We sell robotics kits to schools and small labs from a catalogue. Teachers ask for a motor-tilted ball maze that pupils build, steer by hand and then program, to learn two-axis control.

1. We expect to sell 200 a year. It belongs at the cheap end of the catalogue, so cost matters a great deal. Processes and suppliers are open.
2. The playing field is at least 100 mm square. It tilts at least 15 degrees each way, front to back and side to side, and gets from level to 15 degrees within 0.25 s.
3. One loose ball of up to 1 g runs in it and stays in, however roughly the player steers.
4. The player steers from a hand control on at least 0.4 m of lead.
5. With the field level and the hand control put aside, it fits a shelf space 160 mm square and 150 mm high. It weighs at most 250 g without the hand control.
6. The controller keeps the UNO R3 pattern: 68.6 by 53.3 mm, headers at 2.54 mm pitch, USB type B socket and 5.5 by 2.1 mm power jack. Both sockets are reachable on the built kit.
7. It works at 5 V, draws about 1.8 W in play and runs 4 hours on a charge. It charges overnight from a USB micro-B phone charger.
8. A jammed axis or a short circuit does no harm. Pupils may connect a computer while the battery is on.
9. It stands on a 20-degree slope with the field at full tilt, and takes a hand pressing 50 N on the middle of the level field.
10. A teacher can change either motor with hand tools and leave the electronics in place. Spare motors come from any hobby shop.
11. It is used indoors, up to 35 °C.

The designer's answer:

**Decisions**

1. **Stack the two axes under the maze.** A ring gimbal would bring both axes close to the ball. But it puts a 31 mm long servo outside the field on each axis and needs two stiff frames wider than the maze. A central ball joint with two pushrods needs several ball links and something to stop the maze turning about the vertical. I use two crossed hinges in a column, one above the other. Two small identical yokes replace the frames, and each servo angle is a maze angle, which suits lessons. The price is height: roll lies at 46.3 mm, pitch at 101.3 mm, and the maze's rim at 129.8 mm.

2. **Use 9 g hobby servos.** At 20 degrees of roll, gravity asks 0.065 kg × 9.81 × 0.075 m × sin 20° = 0.016 N m for the maze and its servo, and about 0.018 N m with the yokes. Reaching 120 degrees/s in 0.05 s adds 4.3 × 10⁻⁴ kg m² × 42 rad/s² = 0.018 N m. The lid with its screws and bosses, 11 g at 84 mm above the roll axis, adds about 0.003 N m to the first and 0.004 N m to the second, which makes 0.043 N m in all. The servo gives 0.06 N m lasting and 0.18 N m stalled. Steppers would need drivers and a homing routine.

3. **Limit the speed to keep the ball low.** The ball can sit 56 mm from each axis. At 120 degrees/s on both axes a corner rises at 0.236 m/s, so a sudden stop throws the ball 0.236²/(2 × 9.81) = 2.8 mm. The walls stand 5 mm above the floor, level with the ball's centre at the top of that hop. At the servo's own 600 degrees/s the rim alone would throw it 18 mm, so the controller holds the speed to 120 degrees/s and the tilt to 20 degrees. That leaves no margin at the walls, and pupils' own programs can lift the speed limit, so a clear lid of 0.5 mm PETG sheet lies on the walls. Eight screws, about 60 mm apart, hold it to bosses outside the rim, so that so thin a sheet bows little between them.

4. **Make the maze large but thin.** It has 15 by 15 cells at 7.9 mm, 119.7 mm square, with a 2 mm floor and 1.2 mm walls. The lanes are 6.7 mm wide for a 4.5 mm steel ball. The maze is the heaviest piece on the column, about 50 g, so it gets no more thickness. Its two screws sit in a blind lane, which a low bar closes to the ball.

5. **Support both ends of each axis.** A yoke hung on the servo's spline alone would load a plastic plain bearing with the whole overhang. Opposite the shaft, a printed holder takes an M2 screw with a brass bush, and the yoke's second arm turns on it. A 50 N press then puts 25 N on each arm, and 25 N × 17.2 mm / 51 mm³ = 8 MPa on the middle of a disc. At stall the driven arm sees 180 N mm / 56 mm³ = 3.2 MPa at the hub hole, across the print layers, which PLA bears.

6. **Carry the column on a deck that lets it go.** The deck spans 59.5 mm, from a corbel on the front wall to a lintel between the side walls. Under 50 N the section through its pocket sees 744 N mm × 4.75 / 339 mm⁴ = 10 MPa. The column's two screws are driven from below, through 5 mm holes in the case floor and the control board. With them out and the servo plugs pulled, the column lifts off, while deck, boards and battery stay.

7. **Spread the feet.** I estimate the mass centre 61 mm up and 15 mm off centre at full tilt, about 5 mm of that from the battery on the right. A 20-degree slope then needs 15 + 61 × tan 20° = 37 mm of support. The 60 mm wide case gives 30 mm at its sides. Three ribbed feet reaching 77 mm give about 42 mm. Not to slide, they need a friction of tan 20° = 0.36, and hard plastic on a smooth desk may give less. So each has a rubber sole, 1 mm thick and 13 mm across, out to the foot's edge; one of 8 mm would take 2.5 mm off the support. The soles hold the case 1 mm off the table, so under a 50 N press each foot bears 17 N, 36 mm out from the case. Those 17 × 36 = 612 N mm put 612 / 16 = 38 N on the top bar of its rib, 2.4 mm square, which makes 7 MPa.

8. **Put the battery on top of the case.** One protected 18650 cell holds 3.7 V × 2.6 Ah = 9.6 Wh. At 85% conversion and 1.8 W that is 4.5 hours. Between control board and deck there are 12.8 mm, and the cell is 18.4 mm thick. Between the two sockets it would block the column's screws. Laid above the 11 mm sockets it would make the case about 18 mm taller and raise the maze as much. So it lies on the right, across the front wall and the deck's lintel, in a heat-shrink sleeve. A carrier in the sleeve's tail holds the charger module and is screwed to the deck, so plug forces bypass the cell tabs.

9. **Split the supply.** The module gives 5.2 V. A link board feeds each servo and the controller through separate resettable fuses, which hold 0.25 A and trip at 0.5 A. A servo at rated torque takes 0.23 A and passes at room temperature; a lasting stall takes 0.7 A and trips. A diode stands between battery and controller, and USB never feeds the servos. That diode doesn't keep the battery's current out of a switched-off computer, so our board's USB supply has one too.

10. **Make our own UNO-pattern board.** A stock board has no holes below the column's screws and no keyed sockets for feed and joystick. Ours has both.

**Making, at 200 kits a year**

- Seven shapes at 200 or 400 pieces each do not carry mould tools. They are filament prints, with flat undersides and drilled pivot and screw holes.
- PLA: case, deck, two holders, two yokes, maze and joystick grip. It stays stiff at 35 °C.
- PETG: the module carrier, which sees the charger's warmth and the heat of shrinking.
- FR4: control board and link board, etched and soldered.
- Bought: servos with horns, cell, power module, thumb joystick, ball, lid laser-cut from clear PETG sheet, rubber soles, connectors, ties, sleeve, cell tabs, insulating ring, dowel, locknut, bushes, inserts and 33 screws of eight kinds.

**Wiring**

- The pitch servo's lead drops through slots in both yoke discs, which pass its plug, and keeps a loop of slack for the roll.
- The roll servo's lead goes round the rear arm to the link board.
- Battery, feed and joystick leads have keyed plugs at the two boards. The plug on the joystick module itself is plain and can go on the wrong way round. Pressing the stick can then short the 5 V through a potentiometer and burn it, so this plug and its header must be keyed too, which they aren't in the model yet. The servo plugs have their supply in the middle, so turning one round does no harm.
- The joystick's half metre of lead is tied at both ends.

**Assembly**

1. Stick the soles under the case's feet. Slide the control board into the case from the rear and screw it down.
2. Fit the deck, the link board, and the pulse and feed wires.
3. Screw the roll servo into its holder, and the holder to the deck from below.
4. Join the yokes back to back with dowel, centre screw and glue. Set them over the centred servo, then add bush, pivot screw, horn and horn screw.
5. Screw the pitch servo into its holder and the maze onto it. Set this between the upper arms and close that axis the same way.
6. Plug in both servos. Screw the pack's lug to the deck and tie its front. We build the pack before the kit ships: pupils mustn't weld, solder or shrink a sleeve on a live cell.
7. Fit the joystick into its grip, connect and tie its lead, then connect the battery.
8. Trim both axes level, drop in the ball and screw on the lid.

To change the roll servo, lift off the column and open its lower axis. To change the pitch servo, take off the lid and the maze and open that axis. The horn's hot-melt glue peels out.

**Check against the brief**

1. Volume: suits printing. Cost: not costed; our own control board is the main risk. Bought parts, boards and printing time have to be priced before release.
2. Field 119.7 mm, tilt 20 degrees: met. Time to 15 degrees: 15/120 + 0.05 = 0.18 s with both ramps, to be tested.
3. Ball of 0.4 g: met. Staying in: under the lid the ball can rise 5 − 4.5 = 0.5 mm, and to pass over a wall it would have to rise 5 mm, with the sheet 4.5 mm off the wall. What the sheet gives between its screws is to be tested with rough steering, and with the speed limit lifted. The lid comes off for the ball and the maze's screws.
4. Lead 0.5 m: met.
5. Size 135 by 141 by 132 mm: met. Mass 237 g, with lid and soles, is an estimate, to be weighed with the stops of point 9 in place: they have 13 g left.
6. UNO pattern and sockets: met. The battery leaves only about 12 mm above the right-hand headers, too little for a 14 mm jumper plug, and the deck leaves no room for a shield.
7. 5 V: met. Draw and 4.5 hours: to be tested. Charging takes 2.6 Ah / 0.5 A = 5.2 hours and the taper at the end: met.
8. Stall and short: covered by fuses and the cell's own protection, but for the joystick module's plug turned round, until it is keyed; to be tested. Computer: the battery holds our board at 4.9 V. A switched-off computer's supply stands at 0 V, and one that is on gives 5 − 0.3 = 4.7 V behind the diode in the board's USB supply, so that diode blocks either way; to be tested too.
9. Slope: with 42 − 15 = 27 mm to spare at a height of 61 mm, it tips at about 24 degrees by estimate, and the rubber soles need a friction of 0.36 not to slide; to be tested. 50 N in the middle: missed. The stresses in deck, yokes and feet are low, with the servo bearings, the idle pivots and the case's walls behind the feet still to be tested. But off the middle a servo gives way: under 50 N at 0.18 N m / 50 N = 3.6 mm, and at the rim under 0.18 N m / 0.06 m = 3 N. No hand presses that exactly, so both axes need stops just past 20 degrees. The model doesn't have them, and no kit ships without them. Pressed at the side above a rear foot, the robot tips only at 70.5 mm × cos 30° + 6.5 mm = 68 mm from the roll axis, so the roll stop has to bear at least 50 N × 0.068 m = 3.4 N m, 19 times a servo's stall. To the front it doesn't tip at all: the foot there reaches 77 mm, and the tilted rim only 60 × cos 20° + 28.5 × sin 20° = 66 mm. So the pitch stop has to bear 50 N × 0.066 m = 3.3 N m. Where the stops sit, and whether they, the holders and the holders' screws bear that, has to be worked out. With the maze against them, the robot stays up while the press is within about 42 − 84 × sin 20° = 13 mm of the middle.
10. Motor change: met with a servo and horn of the same pattern; a horn of another shape may not fit the yoke's pocket. Spares from any hobby shop therefore stay open until the pocket is reshaped to take the usual single-arm horns. The controller's own screw is reached only with the maze off.
11. Indoors at 35 °C: the prints stay stiff; the fuses hold about a tenth less current when warm, some 0.22 A. That is short of rated torque, but play asks for 0.043 N m at most, or about 0.7 A × 0.043 / 0.18 = 0.17 A; to be tested.

design.py (build123d, millimetres) builds the pieces and their assembly, and ends with product, the parts list, where each made piece names the folder of its shop programs. Its other words: bodies: what moves as one, the first standing still; joins: how the copies of a body hold; joints: a tree, each at 0 in the pose drawn; holds_by: the pair that keeps a setting, or hand, or load; lifts_off: kept on by its weight, or free to be pulled out; stops: copies that meet at the end of a range; cables: drawn only; order: each copy with the way it comes from, and how far; show: about six seconds of the product at work; beside: lies by the product; in_place: wound, tied or threaded where it sits; yearly: how many are made in a year; spec: the ratings, loads, sizes and flows of such a product; drives: what moves each axis; tools: tool points with their payload. Part 1 of 2:

FILE: design.py
"""Tilting-maze robot kit: a maze on two stacked micro servos, over an UNO-pattern controller."""

import math
import re

from build123d import *


ROLL, PITCH = 0, 8
TILT_LIMIT = 20  # each way of level, set in the controller
TILT_SPEED = 120  # degrees a second, set in the controller so that the ball doesn't hop a wall

# Prints
CLEAR = 0.2  # a side, where a print takes another part
LEAD_IN = 0.3
FLOOR = 2  # of the case, the maze and the joystick's grip
CORNER = 0.6

# Tapping screws: thread, length, head diameter, head height; and their holes
DECK_SCREW = (1.4, 10, 2.7, 1.16)
SMALL_SCREW, HORN_SCREW = (2, 8, 3.8, 1.66), (1.7, 5, 3.2, 1.4)
BOARD_SCREW = (2.2, 6.5, 4.2, 1.83)  # one length for the control board and the joystick's board
HOLDER_SCREW, LINTEL_SCREW = (2.2, 6.5, 4.4, 1.1), (2.2, 9.5, 4.4, 1.1)  # ISO 7050, countersunk
PILOT = {1.4: 1.1, 1.7: 1.35, 2: 1.6, 2.2: 1.75}
THROUGH = {1.4: 1.7, 1.7: 1.9, 2: 2.2, 2.2: 2.4, 2.5: 2.8}
TIP_ROOM = 0.6  # of a pilot hole, beyond its screw

# Micro servo, SG90 pattern: z along the shaft from its bottom, x toward its far end
SERVO_L, SERVO_W, SERVO_H = 22.2, 11.8, 22.6
SERVO_NEAR = SERVO_W / 2
SERVO_FAR = SERVO_L - SERVO_NEAR
SERVO_MID = SERVO_L / 2 - SERVO_NEAR
TOWER_D, TOWER_TOP, IDLER_D = 11.6, 26.6, 5.4
EAR_SPAN, EAR_Z, EAR_T, EAR_PITCH, EAR_SLOT = 32.2, 17, 2, 27.6, 1.1
EAR_HOLE_X = SERVO_MID + EAR_PITCH / 2
COVER_Z, LEAD_Z = 4.2, 6
SPLINE_D, SPLINE_ROOT, SPLINE_TEETH, SPLINE_H = 4.8, 4.4, 20, 2.8
GEAR_D, GEAR_Z, GEAR_T = 9.6, 22.8, 2.6  # output gear
HORN_L, HORN_HUB, HORN_ROOT, HORN_TIP, HORN_T, HORN_H = 14.5, 7, 5.2, 4, 1.5, 4
HORN_HOLES, HORN_HOLE_PITCH, HORN_WEB = 6, 2, 0.6

# Servo holder, the same on both axes
HOLDER_W, HOLDER_WALL, CHEEK_H = 17.4, 3, 3
FOOT_T, FOOT_L = 5.2, HOLDER_WALL + EAR_Z
POCKET_W = 12.4  # takes a 9 g servo of 11.8 to 12.2
EAR_PILOT = SMALL_SCREW[1] - EAR_T + TIP_ROOM
FOOT_SCREW_PITCH = 10
INSERT_D, INSERT_L = 3, 3

# Yoke, the same on both axes
DISC_D, DISC_T, DISC_CHAMFER = 40, 3, 0.6
ARM_W, ARM_T, ARM_L = 11, 4, 24.5
GUSSET_W, GUSSET_H = 1.8, 5.5
END_PLAY = 0.4
ARM_IN = (HOLDER_WALL + TOWER_TOP) / 2 + END_PLAY
ARM_OUT = ARM_IN + ARM_T
YOKE_H = DISC_T + ARM_L
SERVO_BASE = HOLDER_WALL + END_PLAY - ARM_IN  # along the axis, from the middle of the yoke
BUSH_D, BUSH_BORE, BUSH_L, PIVOT_BORE = 3, 2.1, 3.5, 3.2
PIVOT_SCREW, PIVOT_RECESS_D, PIVOT_RECESS = (2, 6, 4, 1.6), 4.6, 1.5
DISC_SCREW = (2.5, 10, 5, 2.1)
DOWEL_D, DOWEL_L, DOWEL_HOLE, DOWEL_AT = 2, 4, 2.3, (9, -9)  # on the diagonal that the two discs share
LEAD_SLOT, LEAD_SLOT_R = (8.6, 3.4), 8  # passes a servo plug

# Maze
CELLS, CELL, MAZE_WALL, MAZE_H = 15, 7.9, 1.2, 7
MAZE_S = CELLS * CELL + MAZE_WALL
BALL_D = 4.5
START_LANE = 8  # cells along the left rim
GOAL_D, GOAL_DEPTH = 4, 0.2  # seat in the far right corner, which the ball leaves at a full swing
BAR_ROW, BAR_H = 6, 2.6  # a low bar at this row's front keeps the ball off the screw heads in the blind lane
LID_T, LID_BOSS_D = 0.5, 5
LID_PILOT = HORN_SCREW[1] - LID_T + TIP_ROOM
LID_EDGE = (MAZE_S + LID_BOSS_D) / 2 - 1  # the bosses stand outside the rim, 1 mm into its wall
LID_SCREWS_AT = [(side * LID_EDGE, y) for side in (-1, 1) for y in (-55, 0, 55)] + [(0, side * LID_EDGE) for side in (-1, 1)]
# The walls from above, front edge at the bottom
MAZE_PLAN = """
+--+--+--+--+--+--+--+--+--+--+--+--+--+--+--+
|  |     |              |  |  |  |  |        |
+  +--+  +--+  +--+--+  +  +  +  +  +  +--+--+
|  |     |     |        |  |                 |
+  +  +--+  +--+--+  +  +  +  +--+--+--+  +  +
|        |     |     |  |     |     |     |  |
+  +--+  +  +  +--+--+--+--+  +  +  +  +--+  +
|     |  |  |  |        |        |  |     |  |
+--+  +--+  +--+  +  +  +--+  +--+  +--+--+  +
|           |  |  |  |  |  |  |     |        |
+  +--+  +  +  +--+  +  +  +  +--+--+  +--+--+
|     |  |  |  |     |  |  |  |     |        |
+  +  +--+  +  +  +--+  +  +  +  +--+--+--+  +
|  |     |  |  |  |  |  |     |  |        |  |
+--+--+  +--+  +  +  +  +--+--+  +  +--+  +  +
|  |     |     |  |  |              |        |
+  +--+  +  +--+  +  +--+  +--+--+--+  +--+--+
|     |  |        |  |           |  |        |
+  +  +  +--+--+  +  +  +--+--+  +  +  +--+--+
|  |  |  |           |  |  |  |  |     |     |
+  +  +  +  +--+--+--+--+  +  +  +--+--+  +  +
|  |        |              |  |     |     |  |
+  +--+  +  +  +--+--+  +--+  +  +  +  +--+--+
|  |     |  |        |     |     |           |
+  +  +--+--+--+--+--+--+  +--+  +--+--+--+  +
|  |           |           |     |        |  |
+  +--+--+--+  +  +--+--+--+--+  +--+  +  +  +
|  |        |  |     |        |        |  |  |
+  +  +--+  +  +--+  +  +--+  +--+--+--+--+  +
|  |     |           |     |                 |
+--+--+--+--+--+--+--+--+--+--+--+--+--+--+--+
"""

# Case and its three legs
CASE_W, CASE_D, CASE_H, WALL = 60, 72, 30, 3
INNER_W = CASE_W - 2 * WALL
FRONT, INNER_FRONT = -CASE_D / 2, WALL - CASE_D / 2
SILL_H = 6  # of the open rear
USB_WINDOW, JACK_WINDOW = (-18.7, -4.7, 21.6), (13, 26, 23.6)  # left, right, top
WINDOW_SILL = 9.6
CREST_L, CREST_H = 10, 1.4  # a raised block on each side wall, beside the lintel
LEGS, LEG_R, LEG_W, LEG_T, RIB_T = 3, 77, 13, 2.4, 2.4
SOLE_T = 1  # rubber, under each leg's end and as wide; the case's underside lies this far above the table at z = 0
RIB_TOP = [(40, 19), (65, 12.5)]  # radius, height
RIB_NOSE = [(73, 8.2), (76.6, LEG_T)]
RIB_WINDOWS = [
    [(37, 16.6), (45.6, 15.6), (37, 5)],
    [(37.2, 2.6), (46.6, 14.4), (55.8, 2.6)],
    [(47.6, 15.1), (64.2, 10.8), (57.6, 2.8)],
    [(59.8, 2.6), (65.8, 10), (71.2, 7.6), (74.4, 2.6)],
]
RIB_FILLET = 0.7
CORBEL_W, CORBEL_D, CORBEL_H, CORBEL_PILOT = 7, 6, 4, 5.5
BOSS_D, LEDGE = 5, 2
RAIL_W, LIP_L = 1.2, 20  # the board slides in on rails and under two lips
LEAD_TIE_X, TIE_SLOT = 22, (3.2, 1.4)  # the joystick's lead is tied to the sill

# Deck
DECK_W, DECK_T = 24, FOOT_T + FLOOR
DECK_Z = CASE_H - DECK_T
LINTEL_Y, LINTEL_T = 29.5, 5
LINTEL_PILOT = LINTEL_SCREW[1] - WALL + TIP_ROOM
LINTEL_SEAT = 1.4  # on each side wall
DECK_SCREW_Y, DECK_SCREW_WELL, DECK_SCREW_SINK = INNER_FRONT + CORBEL_D / 2, 3, 1.6
EAR_ROOM = 4.4  # for the ear and its screw head

# Heights of the axes
ROLL_Z = CASE_H + SERVO_FAR
DISC_Z = ROLL_Z + YOKE_H
PITCH_Z = DISC_Z + YOKE_H
MAZE_Z = PITCH_Z + SERVO_FAR + FOOT_T
FOOT_SCREW_AT = -CELL  # along the axis: under the middle of a blind lane
# The column's two screws and their driver pass through the case's floor and the control board
ACCESS_D, ACCESS_AT = 5, [(side * FOOT_SCREW_PITCH / 2, -FOOT_SCREW_AT) for side in (-1, 1)]

# Control board, UNO R3 outline: x from the socket edge, y from the jack side; but for its sockets and rear edge
PCB_T, PIN = 1.6, 2.54
UNO_L, UNO_W = 68.58, 53.34
UNO_OUTLINE = [(0, 0), (66.04, 0), (66.04, 2.54), (UNO_L, 5.08), (UNO_L, 37.85), (66.04, 40.39), (66.04, 51.82), (64.52, UNO_W), (0, UNO_W)]
UNO_HOLES, UNO_HOLE_D = [(15.24, 50.8), (66.04, 35.56), (66.04, 7.62), (13.97, 2.54)], 3.2
UNO_SCREWED = UNO_HOLES[0]  # under the open top, left of the deck
BOARD_PILOT = BOARD_SCREW[1] - PCB_T + TIP_ROOM
UNO_Y, UNO_Z = INNER_FRONT + CLEAR, WINDOW_SILL + 2 * CLEAR - PCB_T
UNO_ACCESS = [(y - UNO_Y, UNO_W / 2 - x) for x, y in ACCESS_AT]
USB_SIZE, USB_AT = (16.4, 12, 11), (-6.35, 38.1)  # USB type B; the middle of its mouth
JACK_SIZE, JACK_AT = (14.5, 9, 11), (-2.8, 7.62)  # DC jack 5.5 x 2.1
USB_MOUTH = [(-4.8, 1.2), (4.8, 1.2), (4.8, 7.4), (2.8, 9.8), (-2.8, 9.8), (-4.8, 7.4)]
USB_THROAT = [(-4.25, 1.7), (4.25, 1.7), (4.25, 7.6), (2.6, 9.5), (-2.6, 9.5), (-4.25, 7.6)]
USB_LEGS, USB_LEG_D = (10.3, 12.04), 2.3  # from the mouth, apart
JACK_LEGS, JACK_SLOT = [(13.7, 0, 90), (7.7, 0, 90), (10.7, -4.7, 0)], (3, 1)  # from the mouth, turned
HEADER_H, POST, POST_L = 8.5, 0.64, 6
GRIP = 0.03  # a sprung contact is this much tighter than its post
HEADERS = {"high": (18.8, 50.8, 10), "low": (45.72, 50.8, 8), "power": (27.94, 2.54, 8), "analogue": (50.8, 2.54, 6)}  # first pin, ways
PLUG_H = 14
REAR_SOCKETS = {"feed": (15.5, 2), "joystick": (26.5, 4)}  # keyed, on the rear edge: middle, ways

# Link board: fuses, diode and the splice of battery lead, servo leads and pulse wires
LINK_SIZE, LINK_Y, LINK_STAND = (20, 20), 31.3, 2
LINK_HOLES = [(-7.2, -6.5), (7.2, -6.5)]
LINK_PILOT = SMALL_SCREW[1] - PCB_T + TIP_ROOM
SERVO_HEADERS_AT, BATTERY_SOCKET_AT = [(0, -7.2), (0, -3.5)], (-3, 7)
PULSE_PADS, FEED_PADS = [(-PIN, 0), (-PIN, PIN)], [(7.9, 7), (7.9 - PIN, 7)]
PH_PITCH, PH_ENDS, PH_T, PH_H = 2, 3.9, 4.5, 6  # JST PH
PH_FLOOR, PH_MATED_H, PH_LEGS = 1.2, 8, 1.6

# Battery pack: y along it from the cell's front end
CELL_D, CELL_L, CELL_TIP = 18.4, 69, 1.2  # 18650 with its protection cap
SLEEVE_T = 0.5
PACK_R = CELL_D / 2 + SLEEVE_T
PACK_X, PACK_Y, PACK_YAW = 22.2, -54, 2.5
NOSE_TWIST, TAIL_TWIST = 41, -65
NOSE = [(-4, -0.5, -1.6, 9.5, 8.5), (-8, -1.2, -4.5, 8.8, 4.8), (-10.5, -1.6, -6.3, 8.2, 1.4), (-12, -1.8, -7, 8.1, 0.6)]  # y, middle x and z, half axes
PINCH, PINCH_TEETH, PINCH_PITCH = (16.6, 1.6, 2), 10, 1.5  # the flat seam, and the marks of the pliers on it
TAIL_FROM, TAIL_OVAL, TAIL_END, TAIL_HALF = 78, 88, 93, 7.5  # the tail is round up to the first y and oval from the second
RING_D, RING_BORE, RING_T = 18, 8, 0.25  # fish paper on the cell's shoulder
BUTTON_D, SHOULDER_Y = 6.6, CELL_L - CELL_TIP
MODULE_W, MODULE_L, MODULE_T, MODULE_PARTS = 16, 25, 1, 2.6
MODULE_HOLES = [(-5, 3), (5, 3)]
SOCKET_X, SWITCH_X, SWITCH_THROW = 4, -4.4, 2  # the knob stays clear of a USB micro-B plug of 10.6 x 8.5
TAB_W, TAB_T, TAB_LAP = 4, 0.15, 3
TIE_W, TIE_T = 2.5, 0.9
TIE_Y, TIE_SKEW, TIE_SPAN = 13.5, (0.9, -0.6), 3.3  # skew: y for each mm of x and of z; span: along the pack
TIE_UNDER, TIE_KNEE = (-8, -0.5), 4.2
TIE_HEAD, TIE_HEAD_ANGLE, TIE_STUB = (4.6, 4.4, 3.4), 74, 0.6

# Carrier of the power module, in the pack's tail
CARRIER_Y = SHOULDER_Y + RING_T
BED = 1.9  # under the pack's axis
COLLAR_L, FLANGE_T, WINDOW_H = 3, 4, 4
PACK_END = TAIL_END + FLANGE_T
MODULE_Y = PACK_END - MODULE_L
WELL, WELL_Y = (6, 6), 74  # the minus tab reaches the module's underside here, behind a wall
MINUS_FOLD = WELL_Y + 0.5
LEAD_WAY = (3.2, 15, 1.6)  # the battery lead lies in it, held down by the module
LUG_W, LUG_PAD, LUG_SCREW_PITCH = 14, 9, 7
LUG_PILOT = LINTEL_SCREW[1] - FLANGE_T + TIP_ROOM

# Joystick module, KY-023 pattern, in its grip on the table behind the robot
STICK_AT, STICK_BOARD, STICK_TAILS = (6, 78), (26, 34), 1.5
STICK_HOLES, STICK_HOLE_D = (20, 26.5), 3
GIMBAL_S, GIMBAL_H, STICK_BALL, STICK_LIMIT = 15, 11.5, 6, 23
STICK_PIVOT = STICK_TAILS + PCB_T + 7
STICK_PINS_Y, STICK_PINS_Z = STICK_BOARD[1] / 2 - 1, STICK_TAILS + PCB_T + PIN / 2
HAND_W, HAND_H, HAND_R, HAND_EDGE = 32, 11.2, 7, 1
HAND_FRONT, HAND_REAR, HAND_WALL = -22, 49, 2.4
STICK_SEAT = 5.6
ANCHOR_Y, ANCHOR_L, ANCHOR_H = 43, 7.2, 8.4  # the rib that the lead is tied to
HANK_X, HANK_Y, HANK_TURNS = (25, 39), (59, 126), 2  # half a metre of lead, laid up beside the grip

CORE_D, WIRE_D, SLEEVED_D = 1.2, 1.5, 2
BUNDLE = 2 * CORE_D  # the joystick's four cores, two by two

ON = (Align.CENTER, Align.CENTER, Align.MIN)
UNDER = (Align.CENTER, Align.CENTER, Align.MAX)
FLIP = Rot(180, 0, 0)

UNO = Location((UNO_W / 2, UNO_Y, UNO_Z), (0, 0, 90))
LINK = Pos(0, LINK_Y, CASE_H + LINK_STAND)
PACK = Location((PACK_X, PACK_Y, CASE_H + PACK_R), (0, 0, PACK_YAW))
IN_TAIL = Location((0, MODULE_Y, 0), (0, -TAIL_TWIST, 0)) * Pos(0, 0, MODULE_T / 2 - BED)
MODULE = PACK * IN_TAIL
LUG_HEADS = [Location((side * LUG_SCREW_PITCH / 2, PACK_END, -PACK_R - DECK_T / 2), (-90, 0, 0)) for side in (-1, 1)]
LUG_PILOTS = [Pos(0, 0, -DECK_Z) * PACK * head * Pos(0, 0, -FLANGE_T) for head in LUG_HEADS]  # in the deck
LINTEL_HEADS = [Location((side * CASE_W / 2, LINTEL_Y, DECK_Z + DECK_T / 2), (0, side * 90, 0)) for side in (-1, 1)]


def spot(place, x, y, z=0):
    """Where a point of a placed piece lies."""
    return (place * Pos(x, y, z)).position


def way(place, x, y, z):
    """A direction of a placed piece."""
    return list(spot(place, x, y, z) - place.position)


def header_pin(name, index):
    x, y, _ = HEADERS[name]
    return x + index * PIN, y


def cell_middle(column, row):
    return (column - (CELLS - 1) / 2) * CELL, (row - (CELLS - 1) / 2) * CELL


# Printed pieces


def make_leg():
    """A flat foot along +x with a truss rib on it."""
    with BuildPart() as leg:
        with BuildSketch():
            SlotCenterPoint((LEG_R / 2, 0), (LEG_R - LEG_W / 2, 0), LEG_W)
        extrude(amount=LEG_T)
        chamfer(leg.edges().group_by(Axis.Z)[-1], LEAD_IN)
        with BuildSketch(Plane.XZ):
            with BuildLine():
                Polyline(RIB_NOSE[1], (RIB_NOSE[1][0], 0), (0, 0), (0, RIB_TOP[0][1]), *RIB_TOP)
                ThreePointArc(RIB_TOP[1], *RIB_NOSE)
            make_face()
            for corners in RIB_WINDOWS:
                with BuildSketch(mode=Mode.PRIVATE) as window:
                    Polygon(*corners, align=None)
                    fillet(window.vertices(), RIB_FILLET)
                add(window.sketch, mode=Mode.SUBTRACT)
        extrude(amount=RIB_T / 2, both=True)
    return leg.part


def make_case():
    leg = make_leg()
    boss = spot(UNO, *UNO_SCREWED)
    with BuildPart() as case:
        Box(CASE_W, CASE_D, CASE_H, align=ON)
        fillet(case.edges().filter_by(Axis.Z), CORNER)
        with Locations((0, 0, SOLE_T)):
            with PolarLocations(0, LEGS, start_angle=-90):
                add(leg)
        with Locations((0, 0, SOLE_T + FLOOR)):
            Box(INNER_W, CASE_D - 2 * WALL, CASE_H, align=ON, mode=Mode.SUBTRACT)
        with Locations((0, CASE_D / 2, SILL_H)):
            Box(INNER_W, 4 * WALL, CASE_H, align=ON, mode=Mode.SUBTRACT)
        with Locations((0, LINTEL_Y + (LINTEL_T - CREST_L) / 2, CASE_H)):
            with GridLocations(CASE_W - WALL, 0, 2, 1):
                Box(WALL, CREST_L, CREST_H, align=ON)
        chamfer(case.edges().group_by(Axis.Z)[-1], LEAD_IN)
        # Access to the column's screws
        with Locations(*[Location((*at, SOLE_T)) * FLIP for at in ACCESS_AT]):
            CounterSinkHole(ACCESS_D / 2, ACCESS_D / 2 + 2 * LEAD_IN, FLOOR, 90)
        # Windows for the USB socket and the barrel jack
        for left, right, top in (USB_WINDOW, JACK_WINDOW):
            with Locations(((left + right) / 2, FRONT + WALL / 2, WINDOW_SILL)):
                Box(right - left, WALL, top - WINDOW_SILL, align=ON, mode=Mode.SUBTRACT)
        # Rails, ledge, lips and boss for the board, which slides in from the rear
        with GridLocations(INNER_W - RAIL_W, 0, 2, 1):
            Box(RAIL_W, CASE_D, UNO_Z, align=ON)
        with Locations((0, INNER_FRONT + LEDGE / 2, 0)):
            Box(INNER_W, LEDGE, UNO_Z, align=ON)
        with BuildSketch(Plane.XZ.offset(FRONT)):
            with Locations((INNER_W / 2, UNO_Z + PCB_T + CLEAR)):
                Polygon((0, 0), (0, 2 * RAIL_W), (-RAIL_W, RAIL_W), align=None)
            mirror(about=Plane.YZ)
        extrude(amount=LIP_L)
        with Locations(boss):
            Cylinder(BOSS_D / 2, UNO_Z, align=UNDER)
            Hole(PILOT[BOARD_SCREW[0]] / 2, BOARD_PILOT)
        # Slot in the sill for the lead's tie
        with Locations((LEAD_TIE_X, (CASE_D - WALL) / 2, SILL_H - BUNDLE)):
            Box(TIE_SLOT[0], WALL + 2 * TIE_SLOT[1], TIE_SLOT[1], align=UNDER, mode=Mode.SUBTRACT)
        # Corbel and seats that carry the deck
        with BuildSketch(Plane.YZ):
            with Locations((INNER_FRONT, DECK_Z)):
                Polygon((0, 0), (0, -CORBEL_H - CORBEL_D), (CORBEL_D, -CORBEL_H), (CORBEL_D, 0), align=None)
        extrude(amount=CORBEL_W / 2, both=True)
        with Locations((0, DECK_SCREW_Y, DECK_Z)):
            Cylinder(PILOT[DECK_SCREW[0]] / 2, CORBEL_PILOT, align=UNDER, mode=Mode.SUBTRACT)
        with BuildSketch(Plane.XZ.offset(-LINTEL_Y)):
            with Locations((INNER_W / 2, DECK_Z)):
                Polygon((0, 0), (-LINTEL_SEAT, 0), (-LINTEL_SEAT, -2 * CLEAR), (0, -2 * CLEAR - LINTEL_SEAT), align=None)
            mirror(about=Plane.YZ)
        extrude(amount=LINTEL_T / 2, both=True)
        with Locations(*LINTEL_HEADS):
            CounterSinkHole(THROUGH[LINTEL_SCREW[0]] / 2, LINTEL_SCREW[2] / 2, WALL, 90)
        # Room for the soles under the flat underside
        Box(3 * LEG_R, 3 * LEG_R, SOLE_T, align=ON, mode=Mode.SUBTRACT)
    return case.part


def make_deck():
    """A strip with a lintel across its rear end, onto which the side walls' free ends spring; z = 0 is its underside."""
    front, rear = INNER_FRONT + CLEAR, LINTEL_Y + LINTEL_T / 2
    foot_end = ARM_IN - END_PLAY - FOOT_L
    bosses = [(x, LINK_Y + y) for x, y in LINK_HOLES]
    with BuildPart() as deck:
        with BuildSketch():
            with Locations((0, (front + rear) / 2)):
                Rectangle(DECK_W, rear - front)
            with Locations((0, LINTEL_Y)):
                Rectangle(INNER_W, LINTEL_T)
            # Pad for the pack's lug
            with Locations(Location((PACK_X, PACK_Y), PACK_YAW) * Pos(0, TAIL_END - LUG_PAD / 2)):
                Rectangle(LUG_W, LUG_PAD)
        extrude(amount=DECK_T)
        chamfer(deck.edges().group_by(Axis.Z)[0], LEAD_IN)
        # Pocket for the holder's foot and the servo's lower ear
        with BuildSketch(Plane.XY.offset(FLOOR)):
            with Locations((0, foot_end + FOOT_L / 2)):
                Rectangle(HOLDER_W + 2 * CLEAR, FOOT_L + 2 * CLEAR)
            with Locations((0, foot_end)):
                Rectangle(POCKET_W + CLEAR, 2 * EAR_ROOM)
        extrude(amount=FOOT_T, mode=Mode.SUBTRACT)
        chamfer(deck.faces().sort_by(Axis.Z)[-1].inner_wires()[0].edges(), LEAD_IN)
        with Locations(*[Location(at) * FLIP for at in ACCESS_AT]):
            CounterSinkHole(THROUGH[HOLDER_SCREW[0]] / 2, HOLDER_SCREW[2] / 2, FLOOR, 90)
        with Locations((0, DECK_SCREW_Y, DECK_T)):
            CounterBoreHole(THROUGH[DECK_SCREW[0]] / 2, DECK_SCREW_WELL / 2, DECK_SCREW_SINK)
        with Locations(*[Location((side * INNER_W / 2, LINTEL_Y, DECK_T / 2), (0, side * 90, 0)) for side in (-1, 1)]):
            Hole(PILOT[LINTEL_SCREW[0]] / 2, LINTEL_PILOT)
        with Locations(*LUG_PILOTS):
            Hole(PILOT[LINTEL_SCREW[0]] / 2, LUG_PILOT)
        # Bosses under the link board
        with Locations(*[(x, y, DECK_T) for x, y in bosses]):
            Cylinder(BOSS_D / 2, LINK_STAND, align=ON)
        with Locations(*[(x, y, DECK_T + LINK_STAND) for x, y in bosses]):
            Hole(PILOT[SMALL_SCREW[0]] / 2, LINK_PILOT)
    return deck.part


def make_servo_holder():
    """End wall, two cheeks and a foot, in the servo's own coordinates."""
    foot_face = SERVO_FAR + FOOT_T
    with BuildPart() as holder:
        with BuildSketch(Plane.XZ):
            Polygon((-SERVO_NEAR, -HOLDER_WALL), (foot_face, -HOLDER_WALL), (foot_face, EAR_Z), (SERVO_FAR, EAR_Z), (SERVO_FAR, CHEEK_H), (-SERVO_NEAR, CHEEK_H), align=None)
        extrude(amount=HOLDER_W / 2, both=True)
        chamfer(holder.faces().sort_by(Axis.X)[-1].edges(), LEAD_IN)
        with BuildSketch(Plane.YZ.offset(SERVO_FAR)):
            half = POCKET_W / 2
            Polygon((-half, 0), (half, 0), (half, CHEEK_H - 0.5), (half + 0.5, CHEEK_H), (-half - 0.5, CHEEK_H), (-half, CHEEK_H - 0.5), align=None)
        extrude(amount=-SERVO_L, mode=Mode.SUBTRACT)
        with Locations(Location((0, 0, -HOLDER_WALL), (180, 0, 0))):
            CounterSinkHole(INSERT_D / 2, INSERT_D / 2 + LEAD_IN, HOLDER_WALL, 90)
        with Locations((EAR_HOLE_X, 0, EAR_Z)):
            Hole(PILOT[SMALL_SCREW[0]] / 2, EAR_PILOT)
        with Locations(Location((foot_face, 0, FOOT_SCREW_AT - SERVO_BASE), (0, 90, 0))):
            with GridLocations(0, FOOT_SCREW_PITCH, 1, 2):
                Hole(PILOT[HOLDER_SCREW[0]] / 2, FOOT_T)
    return holder.part


def horn_outline(grow=0):
    """The horn's arm, pointing to -x."""
    with BuildSketch() as outline:
        Polygon((0, HORN_ROOT / 2 + grow), (-HORN_L, HORN_TIP / 2 + grow), (-HORN_L, -HORN_TIP / 2 - grow), (0, -HORN_ROOT / 2 - grow), align=None)
        with Locations((-HORN_L, 0)):
            Circle(HORN_TIP / 2 + grow)
    return outline.sketch


def make_yoke():
    """A disc with a driven arm at +x and an idle arm at -x."""
    pocket = horn_outline(CLEAR)
    driven_face = Plane((ARM_OUT, 0, YOKE_H), x_dir=(0, 0, 1), z_dir=(1, 0, 0))
    idle_face = Plane((-ARM_OUT, 0, YOKE_H), x_dir=(0, 0, 1), z_dir=(-1, 0, 0))
    with BuildPart() as yoke:
        with BuildSketch(Plane.YZ.offset(ARM_IN)):
            with Locations((0, DISC_T + ARM_L / 2)):
                Rectangle(ARM_W, ARM_L)
            with Locations((0, YOKE_H)):
                Circle(ARM_W / 2)
        extrude(amount=ARM_T)
        chamfer(yoke.edges().filter_by(GeomType.CIRCLE).group_by(Axis.X)[0], LEAD_IN)
        with BuildSketch(Plane.XZ):
            Polygon((ARM_IN - GUSSET_W, DISC_T), (ARM_IN, DISC_T), (ARM_IN, DISC_T + GUSSET_H), align=None)
        extrude(amount=ARM_W / 2, both=True)
        mirror(about=Plane.YZ)
        Cylinder(DISC_D / 2, DISC_T, align=ON)
        chamfer(yoke.edges().group_by(Axis.Z)[0], DISC_CHAMFER)
        # Seat of the horn
        with BuildSketch(driven_face):
            add(pocket)
        extrude(amount=-HORN_T, mode=Mode.SUBTRACT)
        with Locations(driven_face):
            CounterSinkHole(HORN_HUB / 2 + CLEAR, HORN_HUB / 2 + CLEAR + LEAD_IN, ARM_T, 90)
        # Way in for the spline, from the arm's tip
        with Locations((ARM_IN, 0, YOKE_H)):
            Box(2 * (SPLINE_H - END_PLAY + CLEAR), SPLINE_D + 2 * CLEAR, ARM_W, align=ON, mode=Mode.SUBTRACT)
        # Idle pivot: the bush runs 0.2 loose in the arm, and the screw's head stays 0.6 off the recess's floor
        with Locations(idle_face):
            CounterBoreHole(PIVOT_BORE / 2, PIVOT_RECESS_D / 2, PIVOT_RECESS, ARM_T)
        with Locations(idle_face.offset(-PIVOT_RECESS)):
            CounterSinkHole(PIVOT_BORE / 2, PIVOT_BORE / 2 + LEAD_IN, ARM_T - PIVOT_RECESS, 90)
        # Centre screw, dowel and slots for the lead: these line up with the discs back to back at 90 degrees
        Hole(THROUGH[DISC_SCREW[0]] / 2, DISC_T)
        with Locations(Location(DOWEL_AT) * FLIP):
            CounterSinkHole(DOWEL_HOLE / 2, DOWEL_HOLE / 2 + LEAD_IN, DOWEL_L / 2 + CLEAR, 90)
        with BuildSketch():
            with PolarLocations(LEAD_SLOT_R, 2, start_angle=90, angular_range=180):
                RectangleRounded(LEAD_SLOT[1], LEAD_SLOT[0], 0.8)
        extrude(amount=DISC_T, mode=Mode.SUBTRACT)
    return yoke.part


def maze_walls():
    """Each straight wall as its middle, its width and its depth."""
    rows = MAZE_PLAN.split("\n")[1:-1][::-1]
    columns = ["".join(row[3 * i] for row in rows) for i in range(CELLS + 1)]
    for lines, run, step, across in ((rows[::2], r"\+(--\+)+", 3, True), (columns, r"\+(\|\+)+", 2, False)):
        for k, line in enumerate(lines):
            for wall in re.finditer(run, line):
                a, b = wall.start() / step, (wall.end() - 1) / step
                middle, size = (((a + b - CELLS) / 2) * CELL, (k - CELLS / 2) * CELL), ((b - a) * CELL + MAZE_WALL, MAZE_WALL)
                yield (middle, size) if across else (middle[::-1], size[::-1])


def make_maze():
    with BuildPart() as maze:
        Box(MAZE_S, MAZE_S, FLOOR, align=ON)
        with Locations((FOOT_SCREW_AT, 0, FLOOR)):
            with GridLocations(0, FOOT_SCREW_PITCH, 1, 2):
                CounterSinkHole(THROUGH[HOLDER_SCREW[0]] / 2, HOLDER_SCREW[2] / 2, FLOOR, 90)
        with Locations((*cell_middle(CELLS - 1, CELLS - 1), FLOOR)):
            Hole(GOAL_D / 2, GOAL_DEPTH)
        with Locations((FOOT_SCREW_AT, (BAR_ROW - CELLS / 2) * CELL, FLOOR)):
            Box(CELL, MAZE_WALL, BAR_H, align=ON)
        with BuildSketch(Plane.XY.offset(FLOOR)):
            for middle, size in maze_walls():
                with Locations(middle):
                    Rectangle(*size)
        extrude(amount=MAZE_H - FLOOR)
        fillet(maze.edges().filter_by(Axis.Z).group_by(SortBy.LENGTH)[-1], CORNER)
        chamfer(maze.edges().group_by(Axis.Z)[0], LEAD_IN)
        # Bosses for the lid's screws
        with Locations(*LID_SCREWS_AT):
            Cylinder(LID_BOSS_D / 2, MAZE_H, align=ON)
        with Locations(*[(x, y, MAZE_H) for x, y in LID_SCREWS_AT]):
            Hole(PILOT[HORN_SCREW[0]] / 2, LID_PILOT)
    return maze.part


# Circuit boards


def make_control_board():
    with BuildPart() as board:
        with BuildSketch():
            Polygon(*UNO_OUTLINE, align=None)
            with Locations(*UNO_HOLES):
                Circle(UNO_HOLE_D / 2, mode=Mode.SUBTRACT)
            with Locations(*UNO_ACCESS):
                Circle(ACCESS_D / 2, mode=Mode.SUBTRACT)
            with Locations((USB_AT[0] + USB_LEGS[0], USB_AT[1])):
                with GridLocations(0, USB_LEGS[1], 1, 2):
                    Circle(USB_LEG_D / 2, mode=Mode.SUBTRACT)
            for x, y, turn in JACK_LEGS:
                with Locations((JACK_AT[0] + x, JACK_AT[1] + y)):
                    SlotOverall(*JACK_SLOT, rotation=turn, mode=Mode.SUBTRACT)
        extrude(amount=PCB_T)
    return board.part


def make_link_board():
    with BuildPart() as board:
        with BuildSketch():
            Rectangle(*LINK_SIZE)
            with Locations(*LINK_HOLES):
                Circle(THROUGH[SMALL_SCREW[0]] / 2, mode=Mode.SUBTRACT)
        extrude(amount=PCB_T)
    return board.part


# Servo


def spline_outline():
    with BuildSketch() as outline:
        Polygon(*[Vector((SPLINE_ROOT if k % 2 else SPLINE_D) / 2, 0).rotate(Axis.Z, 180 * k / SPLINE_TEETH) for k in range(2 * SPLINE_TEETH)], align=None)
    return outline.sketch


def make_servo_case():
    with BuildPart() as case:
        # Bottom cover, middle case and gear cover, with a seam between them
        for low, high in ((0, COVER_Z), (COVER_Z, EAR_Z), (EAR_Z, SERVO_H)):
            with BuildPart() as shell:
                with BuildSketch(Plane.XY.offset(low)):
                    with Locations((SERVO_MID, 0)):
                        RectangleRounded(SERVO_L, SERVO_W, 0.7)
                extrude(amount=high - low)
                chamfer(shell.edges().filter_by(Plane.XY), 0.15)
        with BuildSketch(Plane.XY.offset(EAR_Z)):
            with Locations((SERVO_MID, 0)):
                RectangleRounded(EAR_SPAN, SERVO_W, 0.7)
                with GridLocations(EAR_PITCH, 0, 2, 1):
                    Circle(THROUGH[SMALL_SCREW[0]] / 2, mode=Mode.SUBTRACT)
                with GridLocations(EAR_SPAN, 0, 2, 1):
                    Rectangle(EAR_SPAN - EAR_PITCH, EAR_SLOT, mode=Mode.SUBTRACT)
        extrude(amount=EAR_T)
        with BuildSketch(Plane.XY.offset(SERVO_H)):
            Circle(TOWER_D / 2 - LEAD_IN / 2)
            with Locations((TOWER_D / 2 - 0.5, 0)):
                Circle(IDLER_D / 2)
        extrude(amount=TOWER_TOP - SERVO_H)
        chamfer(case.edges().group_by(Axis.Z)[-1], LEAD_IN)
        # Plain bearing and the room of the output gear
        with Locations((0, 0, GEAR_Z - 4)):
            Cylinder(SPLINE_D / 2 + 0.03, TOWER_TOP, align=ON, mode=Mode.SUBTRACT)
        with Locations((0, 0, GEAR_Z - 0.05)):
            Cylinder(GEAR_D / 2 + CLEAR, GEAR_T + 0.1, align=ON, mode=Mode.SUBTRACT)
        # Wells of the four case screws, and the mouth for the lead
        with Locations((SERVO_MID, 0)):
            with GridLocations(SERVO_L - 3.2, SERVO_W - 3.2, 2, 2):
                Hole(1, 0.6)
        with Locations((-SERVO_NEAR, 0, LEAD_Z)):
            Box(1, 3 * CORE_D + 0.4, CORE_D + 0.4, mode=Mode.SUBTRACT)
    return case.part


def make_servo_output():
    teeth = spline_outline()
    with BuildPart() as output:
        with Locations((0, 0, GEAR_Z - 3.5)):
            Cylinder(SPLINE_D / 2, TOWER_TOP + END_PLAY / 2 - GEAR_Z + 3.5, align=ON)
        with Locations((0, 0, GEAR_Z)):
            Cylinder(GEAR_D / 2, GEAR_T, align=ON)
        with BuildSketch(Plane.XY.offset(TOWER_TOP)):
            add(teeth)
        extrude(amount=SPLINE_H)
        with Locations((0, 0, TOWER_TOP + SPLINE_H)):
            Hole(PILOT[HORN_SCREW[0]] / 2, HORN_SCREW[1] + 1)
    return output.part


def make_horn():
    """Single-arm horn, in the servo's coordinates."""
    arm, teeth = horn_outline(), spline_outline()
    low, top = TOWER_TOP + END_PLAY, TOWER_TOP + END_PLAY + HORN_H
    with BuildPart() as horn:
        with BuildSketch(Plane.XY.offset(top)):
            add(arm)
            with Locations((-HORN_L + (HORN_HOLES - 1) * HORN_HOLE_PITCH / 2, 0)):
                with GridLocations(HORN_HOLE_PITCH, 0, HORN_HOLES, 1):
                    Circle(0.5, mode=Mode.SUBTRACT)
        extrude(amount=-HORN_T)
        with Locations((0, 0, low)):
            Cylinder(HORN_HUB / 2, HORN_H, align=ON)
        chamfer(horn.edges().group_by(Axis.Z)[0], LEAD_IN)
        with BuildSketch(Plane.XY.offset(TOWER_TOP)):
            add(teeth)
        extrude(amount=SPLINE_H, mode=Mode.SUBTRACT)
        with Locations((0, 0, top)):
            CounterBoreHole(THROUGH[HORN_SCREW[0]] / 2, SPLINE_D / 2 - CLEAR, top - TOWER_TOP - SPLINE_H - HORN_WEB)
    return horn.part


# Standard parts


def make_screw(d, length, head_d, head_h, pointed=True, sunk=False):
    """Cross-recessed screw, pan head or countersunk."""
    tip = [(0, -length), (0.1 * d, -length), (d / 2, 0.8 * d - length)] if pointed else [(0, -length), (0.38 * d, -length), (d / 2, 0.12 * d - length)]
    top = 0 if sunk else head_h
    with BuildPart() as screw:
        with BuildSketch(Plane.XZ):
            with BuildLine():
                if sunk:
                    Polyline(*tip, (d / 2, -head_h), (head_d / 2, 0), (0, 0), close=True)
                else:
                    Polyline((0.3 * head_d, top), (0, top), *tip, (d / 2, 0), (head_d / 2, 0), (head_d / 2, 0.45 * top))
                    TangentArc((head_d / 2, 0.45 * top), (0.3 * head_d, top), tangent=(0, 1))
            make_face()
        revolve(axis=Axis.Z)
        with BuildSketch(Plane.XY.offset(top)):
            Rectangle(0.5 * head_d, 0.12 * head_d)
            Rectangle(0.12 * head_d, 0.5 * head_d)
        extrude(amount=-0.55 * head_h, mode=Mode.SUBTRACT)
    return screw.part


def make_nut():
    """ISO 10511 M2.5, with a nylon insert."""
    with BuildPart() as nut:
        with BuildSketch():
            RegularPolygon(2.5, 6, major_radius=False)
        extrude(amount=2)
        with Locations((0, 0, 2)):
            Cone(2.35, 2, 0.75, align=ON)
        Hole(DISC_SCREW[0] / 2)
    return nut.part


def make_ring(d, bore, length):
    """Insert, bush or insulating ring, from z = 0 down."""
    with BuildPart() as ring:
        Cylinder(d / 2, length, align=UNDER)
        Hole(bore / 2)
    return ring.part


def make_dowel():
    with BuildPart() as dowel:
        Cylinder(DOWEL_D / 2, DOWEL_L, align=ON)
        chamfer(dowel.edges().filter_by(GeomType.CIRCLE), 0.2)
    return dowel.part


def make_ball():
    with BuildPart() as ball:
        Sphere(BALL_D / 2)
    return ball.part


def make_lid():
    """Flat clear sheet, with an ear over each of the maze's bosses."""
    with BuildPart() as lid:
        with BuildSketch():
            RectangleRounded(MAZE_S, MAZE_S, CORNER)
            with Locations(*LID_SCREWS_AT):
                Circle(LID_BOSS_D / 2)
                Circle(THROUGH[HORN_SCREW[0]] / 2, mode=Mode.SUBTRACT)
        extrude(amount=LID_T)
    return lid.part


def make_sole():
    with BuildPart() as sole:
        Cylinder(LEG_W / 2, SOLE_T, align=ON)
    return sole.part


# Sockets and plugs


def make_usb_socket():
    """USB type B receptacle; its mouth faces -x at x = 0."""
    length, width, height = USB_SIZE
    with BuildPart() as socket:
        Box(length, width, height, align=(Align.MIN, Align.CENTER, Align.MIN))
        fillet(socket.edges().filter_by(Axis.X), 0.5)
        with BuildSketch(Plane.YZ):
            Polygon(*USB_MOUTH, align=None)
        with BuildSketch(Plane.YZ.offset(1)) as throat:
            Polygon(*USB_THROAT, align=None)
        loft(mode=Mode.SUBTRACT)
        extrude(throat.sketch, amount=8, dir=(1, 0, 0), mode=Mode.SUBTRACT)
        # Tongue, with its four contact slots
        with BuildSketch(Plane.YZ.offset(0.6)):
            with Locations((0, 5.8)):
                RectangleRounded(5.6, 3.2, 0.4)
                with GridLocations(2.5, 3.2, 2, 2):
                    Rectangle(1, 0.6, mode=Mode.SUBTRACT)
        extrude(amount=9)
    return socket.part


def make_barrel_jack():
    """DC jack 5.5 x 2.1; its mouth faces -x at x = 0."""
    length, width, height = JACK_SIZE
    centre = height - width / 2
    with BuildPart() as jack:
        Box(3.5, width, height, align=(Align.MIN, Align.CENTER, Align.MIN))
        with BuildSketch(Plane.YZ):
            Rectangle(width - 1, centre, align=(Align.CENTER, Align.MIN))
            with Locations((0, centre)):
                Circle(width / 2 - 0.5)
        extrude(amount=length)
        with BuildSketch(Plane.YZ):
            with Locations((0, centre)):
                Circle(3.15)
                Circle(1, mode=Mode.SUBTRACT)
        extrude(amount=10, mode=Mode.SUBTRACT)
    return jack.part


def make_socket_strip(ways):
    """Female header, 2.54 pitch; the origin is under its first pin."""
    with BuildPart() as strip:
        with Locations(((ways - 1) * PIN / 2, 0)):
            Box(ways * PIN, PIN, HEADER_H, align=ON)
        with Locations(*[(k * PIN, 0, HEADER_H) for k in range(ways)]):
            Box(POST - GRIP, POST - GRIP, POST_L + 0.5, align=UNDER, mode=Mode.SUBTRACT)
            Box(1.3, 1.3, 0.6, align=UNDER, mode=Mode.SUBTRACT)
    return strip.part


def make_jumper_plug():
    with BuildPart() as plug:
        Box(PIN - 0.04, PIN - 0.04, PLUG_H, align=ON)
        Box(POST, POST, POST_L, align=UNDER)
    return plug.part


def make_servo_header():
    with BuildPart() as header:
        Box(3 * PIN, PIN, PIN, align=ON)
        with GridLocations(PIN, 0, 3, 1):
            Box(POST, POST, PIN + POST_L, align=ON)
    return header.part


def make_lead_plug(ways):
    """Female crimp housing, 2.54 pitch, chamfered on one side; z = 0 is its mouth."""
    with BuildPart() as plug:
        Box(ways * PIN + 0.2, PIN, PLUG_H, align=ON)
        chamfer(plug.edges().filter_by(Axis.Z).group_by(Axis.Y)[0], 0.6)
        with GridLocations(PIN, 0, ways, 1):
            Box(POST - GRIP, POST - GRIP, POST_L + 0.5, align=ON, mode=Mode.SUBTRACT)
    return plug.part


def ph_width(ways):
    return (ways - 1) * PH_PITCH + PH_ENDS


def ph_plug_outline(ways, grow=0):
    with BuildSketch() as outline:
        Rectangle(ph_width(ways) - 1 + grow, PH_T - 1 + grow)
        with Locations((0, -PH_T / 4)):
            Rectangle(1, PH_T / 2)  # key
    return outline.sketch


def make_keyed_socket(ways, side_entry=False):
    """JST PH socket; its mouth faces +z. One for side entry lies on its +y face, and has two cheeks that guard its legs."""
    outline = ph_plug_outline(ways)
    with BuildPart() as socket:
        Box(ph_width(ways), PH_T, PH_H, align=ON)
        with BuildSketch(Plane.XY.offset(PH_FLOOR)):
            add(outline)
        extrude(amount=PH_H, mode=Mode.SUBTRACT)
        if side_entry:
            with GridLocations(ph_width(ways) - 0.7, 0, 2, 1):
                Box(0.7, PH_T, PH_LEGS, align=UNDER)
    return socket.part


def make_keyed_plug(ways):
    outline = ph_plug_outline(ways, GRIP)
    with BuildPart() as plug:
        with BuildSketch(Plane.XY.offset(PH_FLOOR)):
            add(outline)
        extrude(amount=PH_MATED_H - PH_FLOOR)
        with Locations((0, 0, PH_MATED_H)):
            Box(ph_width(ways), PH_T - 1, 0.8, align=UNDER)
    return plug.part


# Battery pack


def across_pack(y, twist, x=0, z=0):
    """A plane across the pack, its x turned up by twist."""
    return Plane((x, y, z), x_dir=Vector(1, 0, 0).rotate(Axis.Y, -twist), z_dir=(0, -1, 0))


def tail_form(less, start):
    """The pack from start to its flange, less a wall: round, and oval at the end."""
    with BuildPart() as form:
        for y in (start, TAIL_FROM):
            with BuildSketch(across_pack(y, TAIL_TWIST)):
                Circle(PACK_R - less)
        for y in (TAIL_OVAL, TAIL_END):
            with BuildSketch(across_pack(y, TAIL_TWIST)):
                Ellipse(PACK_R - less, TAIL_HALF - less)
        loft(ruled=True)
    return form.part


def sleeve_form(less, nose):
    """The sleeve's outside, or with less = its wall, the room in it."""
    tail = tail_form(less, SHOULDER_Y)
    with BuildPart() as form:
        with BuildSketch(across_pack(0, NOSE_TWIST)):
            Circle(PACK_R - less)
        for y, x, z, long, short in nose:
            with BuildSketch(across_pack(y, NOSE_TWIST, x, z)):
                Ellipse(long - less, short - less)
        loft()
        with BuildSketch(across_pack(0, NOSE_TWIST)):
            Circle(PACK_R - less)
        extrude(amount=-SHOULDER_Y)
        add(tail)
    return form.part


def make_sleeve():
    """Heat-shrink tube as shrunk: pinched shut at the front, and drawn down on the carrier at the rear."""
    outside, room, tab = sleeve_form(0, NOSE), sleeve_form(SLEEVE_T, NOSE[:2]), make_minus_tab()
    y, x, z = NOSE[-1][:3]
    with BuildPart() as sleeve:
        add(outside)
        add(room, mode=Mode.SUBTRACT)
        add(tab, mode=Mode.SUBTRACT)
        with BuildSketch(across_pack(y, NOSE_TWIST, x, z)):
            RectangleRounded(*PINCH[:2], 0.5)
            with GridLocations(PINCH_PITCH, PINCH[1], PINCH_TEETH, 2):
                Circle(0.3, mode=Mode.SUBTRACT)
        extrude(amount=PINCH[2] / 2, both=True)
    return sleeve.part


def make_cell():
    with BuildPart() as cell:
        Cylinder(CELL_D / 2, SHOULDER_Y, align=ON)
        chamfer(cell.edges().filter_by(GeomType.CIRCLE), 0.45)
        Cylinder(BUTTON_D / 2, CELL_L, align=ON)
    return cell.part


def make_minus_tab():
    """Nickel strip from the cell's base, along its side and past the carrier's wall, to the module's underside."""
    r = CELL_D / 2
    side = across_pack(0, TAIL_TWIST - 90)
    with BuildPart() as tab:
        with BuildSketch(side):
            Circle(r + TAB_T)
            Rectangle(r + TAB_T, TAB_W, align=(Align.MIN, Align.CENTER), mode=Mode.INTERSECT)
        extrude(amount=TAB_T)
        extrude(tab.faces().sort_by(Axis.Y)[-1], amount=MINUS_FOLD + TAB_T)
        with BuildSketch(side):
            Circle(r)
        extrude(amount=-MINUS_FOLD, mode=Mode.SUBTRACT)
        with BuildSketch(side.offset(-MINUS_FOLD)):
            Rectangle(2 * BED, 2 * TAB_W)
        extrude(amount=-TAB_T, mode=Mode.SUBTRACT)
        with BuildSketch(side.offset(-MINUS_FOLD)):
            with Locations((BED, 0)):
                Rectangle(TAB_T, TAB_W, align=(Align.MIN, Align.CENTER))
        extrude(amount=-TAB_LAP)
    return tab.part


def make_plus_tab():
    """Nickel strip from the cell's button to the module's top face."""
    face = across_pack(CELL_L, TAIL_TWIST)
    with BuildPart() as tab:
        for height, length in ((TAB_LAP, TAB_T), (TAB_T, MODULE_Y + TAB_LAP - CELL_L)):
            with BuildSketch(face):
                with Locations((0, MODULE_T - BED)):
                    Rectangle(TAB_W, height, align=(Align.CENTER, Align.MIN))
            extrude(amount=-length)
    return tab.part


def make_module_carrier():
    """A bed for the power module, which also parts the two tabs; its flange closes the sleeve, and its lug holds the pack's tail on the deck."""
    body = tail_form(SLEEVE_T, CARRIER_Y)
    front, from_bed = across_pack(CARRIER_Y, TAIL_TWIST), (Align.CENTER, Align.MIN)
    with BuildPart() as carrier:
        add(body)
        # Open over the module, but for a collar under the sleeve's end
        for height, end in ((CELL_D, TAIL_END - COLLAR_L), (WINDOW_H, TAIL_END)):
            with BuildSketch(front):
                with Locations((0, -BED)):
                    Rectangle(2 * CELL_D, height, align=from_bed)
            extrude(amount=CARRIER_Y - end, mode=Mode.SUBTRACT)
        # Flange and lug, with the window in which socket and switch stand
        with BuildSketch(across_pack(TAIL_END, 0)) as flange:
            Rectangle(LUG_W, PACK_R + DECK_T, align=(Align.CENTER, Align.MAX))
            fillet(flange.vertices().group_by(Axis.Y)[0], DECK_T / 4)
            Ellipse(PACK_R, TAIL_HALF, rotation=TAIL_TWIST)
            with Locations(Rot(0, 0, TAIL_TWIST) * Pos(0, -BED)):
                Rectangle(MODULE_W + 2 * CLEAR, WINDOW_H, align=from_bed, mode=Mode.SUBTRACT)
        extrude(amount=-FLANGE_T)
        chamfer(carrier.faces().sort_by(Axis.Y)[-1].edges(), LEAD_IN)
        with Locations(*LUG_HEADS):
            CounterSinkHole(THROUGH[LINTEL_SCREW[0]] / 2, LINTEL_SCREW[2] / 2, FLANGE_T, 90)
        # Room for the cell's button
        with Locations(front):
            Hole(RING_BORE / 2, CELL_TIP + CLEAR)
        # Well for the minus tab, way of the battery lead, and the module's screws
        with Locations(IN_TAIL * Pos(0, 0, -MODULE_T / 2)):
            with Locations((0, WELL_Y - MODULE_Y)):
                Box(*WELL, PACK_R, align=(Align.CENTER, Align.MIN, Align.MAX), mode=Mode.SUBTRACT)
            with Locations((SWITCH_X, MODULE_L)):
                Box(*LEAD_WAY, align=(Align.CENTER, Align.MAX, Align.MAX), mode=Mode.SUBTRACT)
            with Locations(*MODULE_HOLES):
                Hole(PILOT[HORN_SCREW[0]] / 2, PACK_R)
    return carrier.part


def make_power_module():
    """Charger and step-up converter, with all its parts on top; y runs to the pack's rear end."""
    with BuildPart() as module:
        Box(MODULE_W, MODULE_L, MODULE_T, align=(Align.CENTER, Align.MIN, Align.CENTER))
        with Locations(Plane.XY.offset(MODULE_T / 2)):
            with Locations(*MODULE_HOLES):
                Hole(THROUGH[HORN_SCREW[0]] / 2)
            with Locations((3, 11)):
                Box(6, 6, MODULE_PARTS, align=ON)  # coil
            with Locations((-4, 11)):
                Box(4, 5, 1.5, align=ON)  # converter
            with Locations((SOCKET_X, MODULE_L - 2)):
                Box(7.5, 5, MODULE_PARTS, align=ON)  # charging socket, USB micro-B
            with Locations((SOCKET_X, MODULE_L - 1, MODULE_PARTS / 2)):
                Box(6.9, 3.5, 1.85, mode=Mode.SUBTRACT)
            with Locations((SWITCH_X, MODULE_L - 1.8)):
                Box(7, 3.6, MODULE_PARTS, align=ON)  # slide switch
            with Locations((SWITCH_X - SWITCH_THROW / 2, MODULE_L + 1.25, MODULE_PARTS / 2)):
                Box(1.5, 2.5, 1.5)
    return module.part


def make_cable_tie():
    """Drawn tight round the pack and, through the jack's window, round the front wall."""
    under = JACK_WINDOW[2] - CASE_H - PACK_R
    skew = Plane((0, TIE_Y, 0), z_dir=(-TIE_SKEW[0], 1, -TIE_SKEW[1]))
    out = Vector(1, 0, 0).rotate(Axis.Y, -TIE_HEAD_ANGLE)
    along = out.cross(skew.z_dir)
    seat = out * PACK_R + Vector(0, TIE_Y + (TIE_SKEW[0] * out.X + TIE_SKEW[1] * out.Z) * PACK_R, 0)
    with BuildPart() as tie:
        with BuildSketch(Plane.XZ.offset(-TIE_Y)) as inside:
            Circle(PACK_R)
            Polygon((0, 0), (-PACK_R, 0), (TIE_UNDER[0], under), (TIE_UNDER[1], under), (TIE_KNEE, -PACK_R + 0.8), align=None)
            loop = inside.sketch_local
            offset(amount=TIE_T)
            add(loop, mode=Mode.SUBTRACT)
        extrude(amount=3 * PACK_R, both=True)
        with Locations(skew):
            Box(8 * PACK_R, 8 * PACK_R, TIE_SPAN * abs(skew.z_dir.Y), mode=Mode.INTERSECT)
        with BuildPart() as head:
            with Locations(Plane(seat, x_dir=along, z_dir=out)):
                Box(*TIE_HEAD, align=ON)
            fillet(head.edges(), 0.5)
            with Locations(Plane(seat, x_dir=along, z_dir=out)):
                Box(TIE_T, TIE_W, TIE_HEAD[2] + TIE_STUB, align=ON)  # the strap's cut end
    return tie.part

def make_lead_tie():
    """Drawn tight round the joystick's lead and a bar, of the case's sill or in the grip; the origin is the top of the bar's face."""
    with BuildPart() as tie:
        with BuildSketch(Plane.YZ) as inside:
            with Locations((-WALL, 0)):
                Rectangle(WALL + BUNDLE, BUNDLE, align=(Align.MIN, Align.MAX))
            loop = inside.sketch_local
            offset(amount=TIE_T)
            add(loop, mode=Mode.SUBTRACT)
        extrude(amount=TIE_W / 2, both=True)
        with BuildPart() as head:
            with Locations(Plane((0, BUNDLE, -BUNDLE / 2), x_dir=(0, 0, 1), z_dir=(0, 1, 0))):
                Box(*TIE_HEAD, align=ON)
            fillet(head.edges(), 0.5)
    return tie.part


# Joystick


def make_joystick_grip():
    """A tray that lies in the hand and covers the module's solder tails; the origin is under the stick."""
    with BuildPart() as grip:
        with BuildSketch():
            with Locations((0, (HAND_FRONT + HAND_REAR) / 2)):
                RectangleRounded(HAND_W, HAND_REAR - HAND_FRONT, HAND_R)
        extrude(amount=HAND_H)
        fillet(grip.edges().group_by(Axis.Z)[-1], HAND_EDGE)
        chamfer(grip.edges().group_by(Axis.Z)[0], 2 * LEAD_IN)
        with BuildSketch(Plane.XY.offset(FLOOR)):
            RectangleRounded(STICK_BOARD[0] + 2 * CLEAR, STICK_BOARD[1] + 2 * CLEAR, 1)
            RectangleRounded(HAND_W - 4 * HAND_WALL, HAND_REAR - HAND_WALL, HAND_R - HAND_WALL, align=(Align.CENTER, Align.MIN))
        extrude(amount=HAND_H, mode=Mode.SUBTRACT)
        chamfer(grip.faces().sort_by(Axis.Z)[-1].inner_wires()[0].edges(), LEAD_IN)
        # A seat in each corner of the pocket
        with GridLocations(*STICK_HOLES, 2, 2):
            Box(STICK_BOARD[0] - STICK_HOLES[0] + 1, STICK_BOARD[1] - STICK_HOLES[1] + 1, STICK_SEAT, align=ON)
        with Locations((0, 0, STICK_SEAT)):
            with GridLocations(*STICK_HOLES, 2, 2):
                Hole(PILOT[BOARD_SCREW[0]] / 2, STICK_SEAT)
        # The lead is tied to a rib, and leaves by a notch
        with Locations(((BUNDLE + WALL) / 2, ANCHOR_Y, FLOOR)):
            Box(WALL, ANCHOR_L, ANCHOR_H - FLOOR, align=ON)
        with Locations(((BUNDLE + WALL) / 2, ANCHOR_Y, ANCHOR_H - BUNDLE)):
            Box(WALL, *TIE_SLOT, align=UNDER, mode=Mode.SUBTRACT)
        with Locations((0, HAND_REAR, ANCHOR_H - BUNDLE - CLEAR)):
            Box(BUNDLE + 2 * CLEAR, 2 * (HAND_WALL + LEAD_IN), HAND_H, align=ON, mode=Mode.SUBTRACT)
    return grip.part


def make_joystick_base():
    top = STICK_TAILS + PCB_T
    with BuildPart() as base:
        with BuildSketch(Plane.XY.offset(STICK_TAILS)):
            RectangleRounded(*STICK_BOARD, 1)
            with GridLocations(*STICK_HOLES, 2, 2):
                Circle(STICK_HOLE_D / 2, mode=Mode.SUBTRACT)
        extrude(amount=PCB_T)
        with GridLocations(GIMBAL_S, GIMBAL_S, 2, 2):
            Cylinder(0.8, STICK_TAILS, align=ON)
        with Locations(Plane.XY.offset(top)):
            Box(GIMBAL_S, GIMBAL_S, GIMBAL_H, align=ON)
            with PolarLocations(GIMBAL_S / 2 + 1.5, 2, angular_range=180):
                Box(3, 9, 9.5, align=ON)  # potentiometers
            with Locations((0, -GIMBAL_S / 2 - 3)):
                Box(6, 6, 4, align=ON)  # push switch
        with Locations((0, STICK_PINS_Y, STICK_PINS_Z)):
            Box(5 * PIN, PIN, PIN, align=(Align.CENTER, Align.MAX, Align.CENTER))
            with GridLocations(PIN, 0, 5, 1):
                Box(POST, POST_L, POST, align=(Align.CENTER, Align.MIN, Align.CENTER))
        with Locations((0, 0, STICK_PIVOT)):
            Sphere(STICK_BALL / 2 + 0.05, mode=Mode.SUBTRACT)
            Cone(1.65, 1.65 + 6 * math.tan(math.radians(STICK_LIMIT)), 6, align=ON, mode=Mode.SUBTRACT)
    return base.part


def make_joystick_stick():
    """Stick and thumb cap; the origin is its pivot."""
    with BuildPart() as stick:
        with BuildSketch(Plane.XZ):
            Circle(13.5)
            Circle(12.5, mode=Mode.SUBTRACT)
            with Locations((0, 4)):
                Rectangle(30, 30, align=(Align.CENTER, Align.MIN), mode=Mode.INTERSECT)
            Circle(STICK_BALL / 2)
            Rectangle(3, 13, align=(Align.CENTER, Align.MIN))
            with Locations((0, 15)):
                Rectangle(9, 6)
            with Locations((0, 19.5)):
                SlotOverall(20, 4.5)
            split(bisect_by=Plane.YZ)
        revolve(axis=Axis.Z)
    return stick.part


# Places: the yokes and the maze, and a frame on each axis with z along the servo's shaft
ROLLED = Pos(0, 0, ROLL_Z) * Rot(0, ROLL, 0) * Pos(0, 0, -ROLL_Z)
PITCHED = ROLLED * Pos(0, 0, PITCH_Z) * Rot(PITCH, 0, 0) * Pos(0, 0, -PITCH_Z)
ROLL_FRAME = Plane((0, 0, ROLL_Z), x_dir=(0, 0, -1), z_dir=(0, -1, 0)).location * Pos(0, 0, SERVO_BASE)
PITCH_FRAME = Plane((0, 0, PITCH_Z), x_dir=(0, 0, 1), z_dir=(1, 0, 0)).location * Pos(0, 0, SERVO_BASE)
CASES = [ROLL_FRAME, PITCHED * PITCH_FRAME]
SHAFTS = [ROLLED * ROLL_FRAME, ROLLED * PITCH_FRAME]
UPPER_YOKE = ROLLED * Pos(0, 0, DISC_Z)
LOWER_YOKE = UPPER_YOKE * Plane((0, 0, 0), x_dir=(0, -1, 0), z_dir=(0, 0, -1)).location
MAZE = PITCHED * Pos(0, 0, MAZE_Z)
BALL_PLAY = (CELL - MAZE_WALL - BALL_D) / 2
BALL = MAZE * Pos(*cell_middle(0, 0)) * Pos(0, -BALL_PLAY, FLOOR + BALL_D / 2)
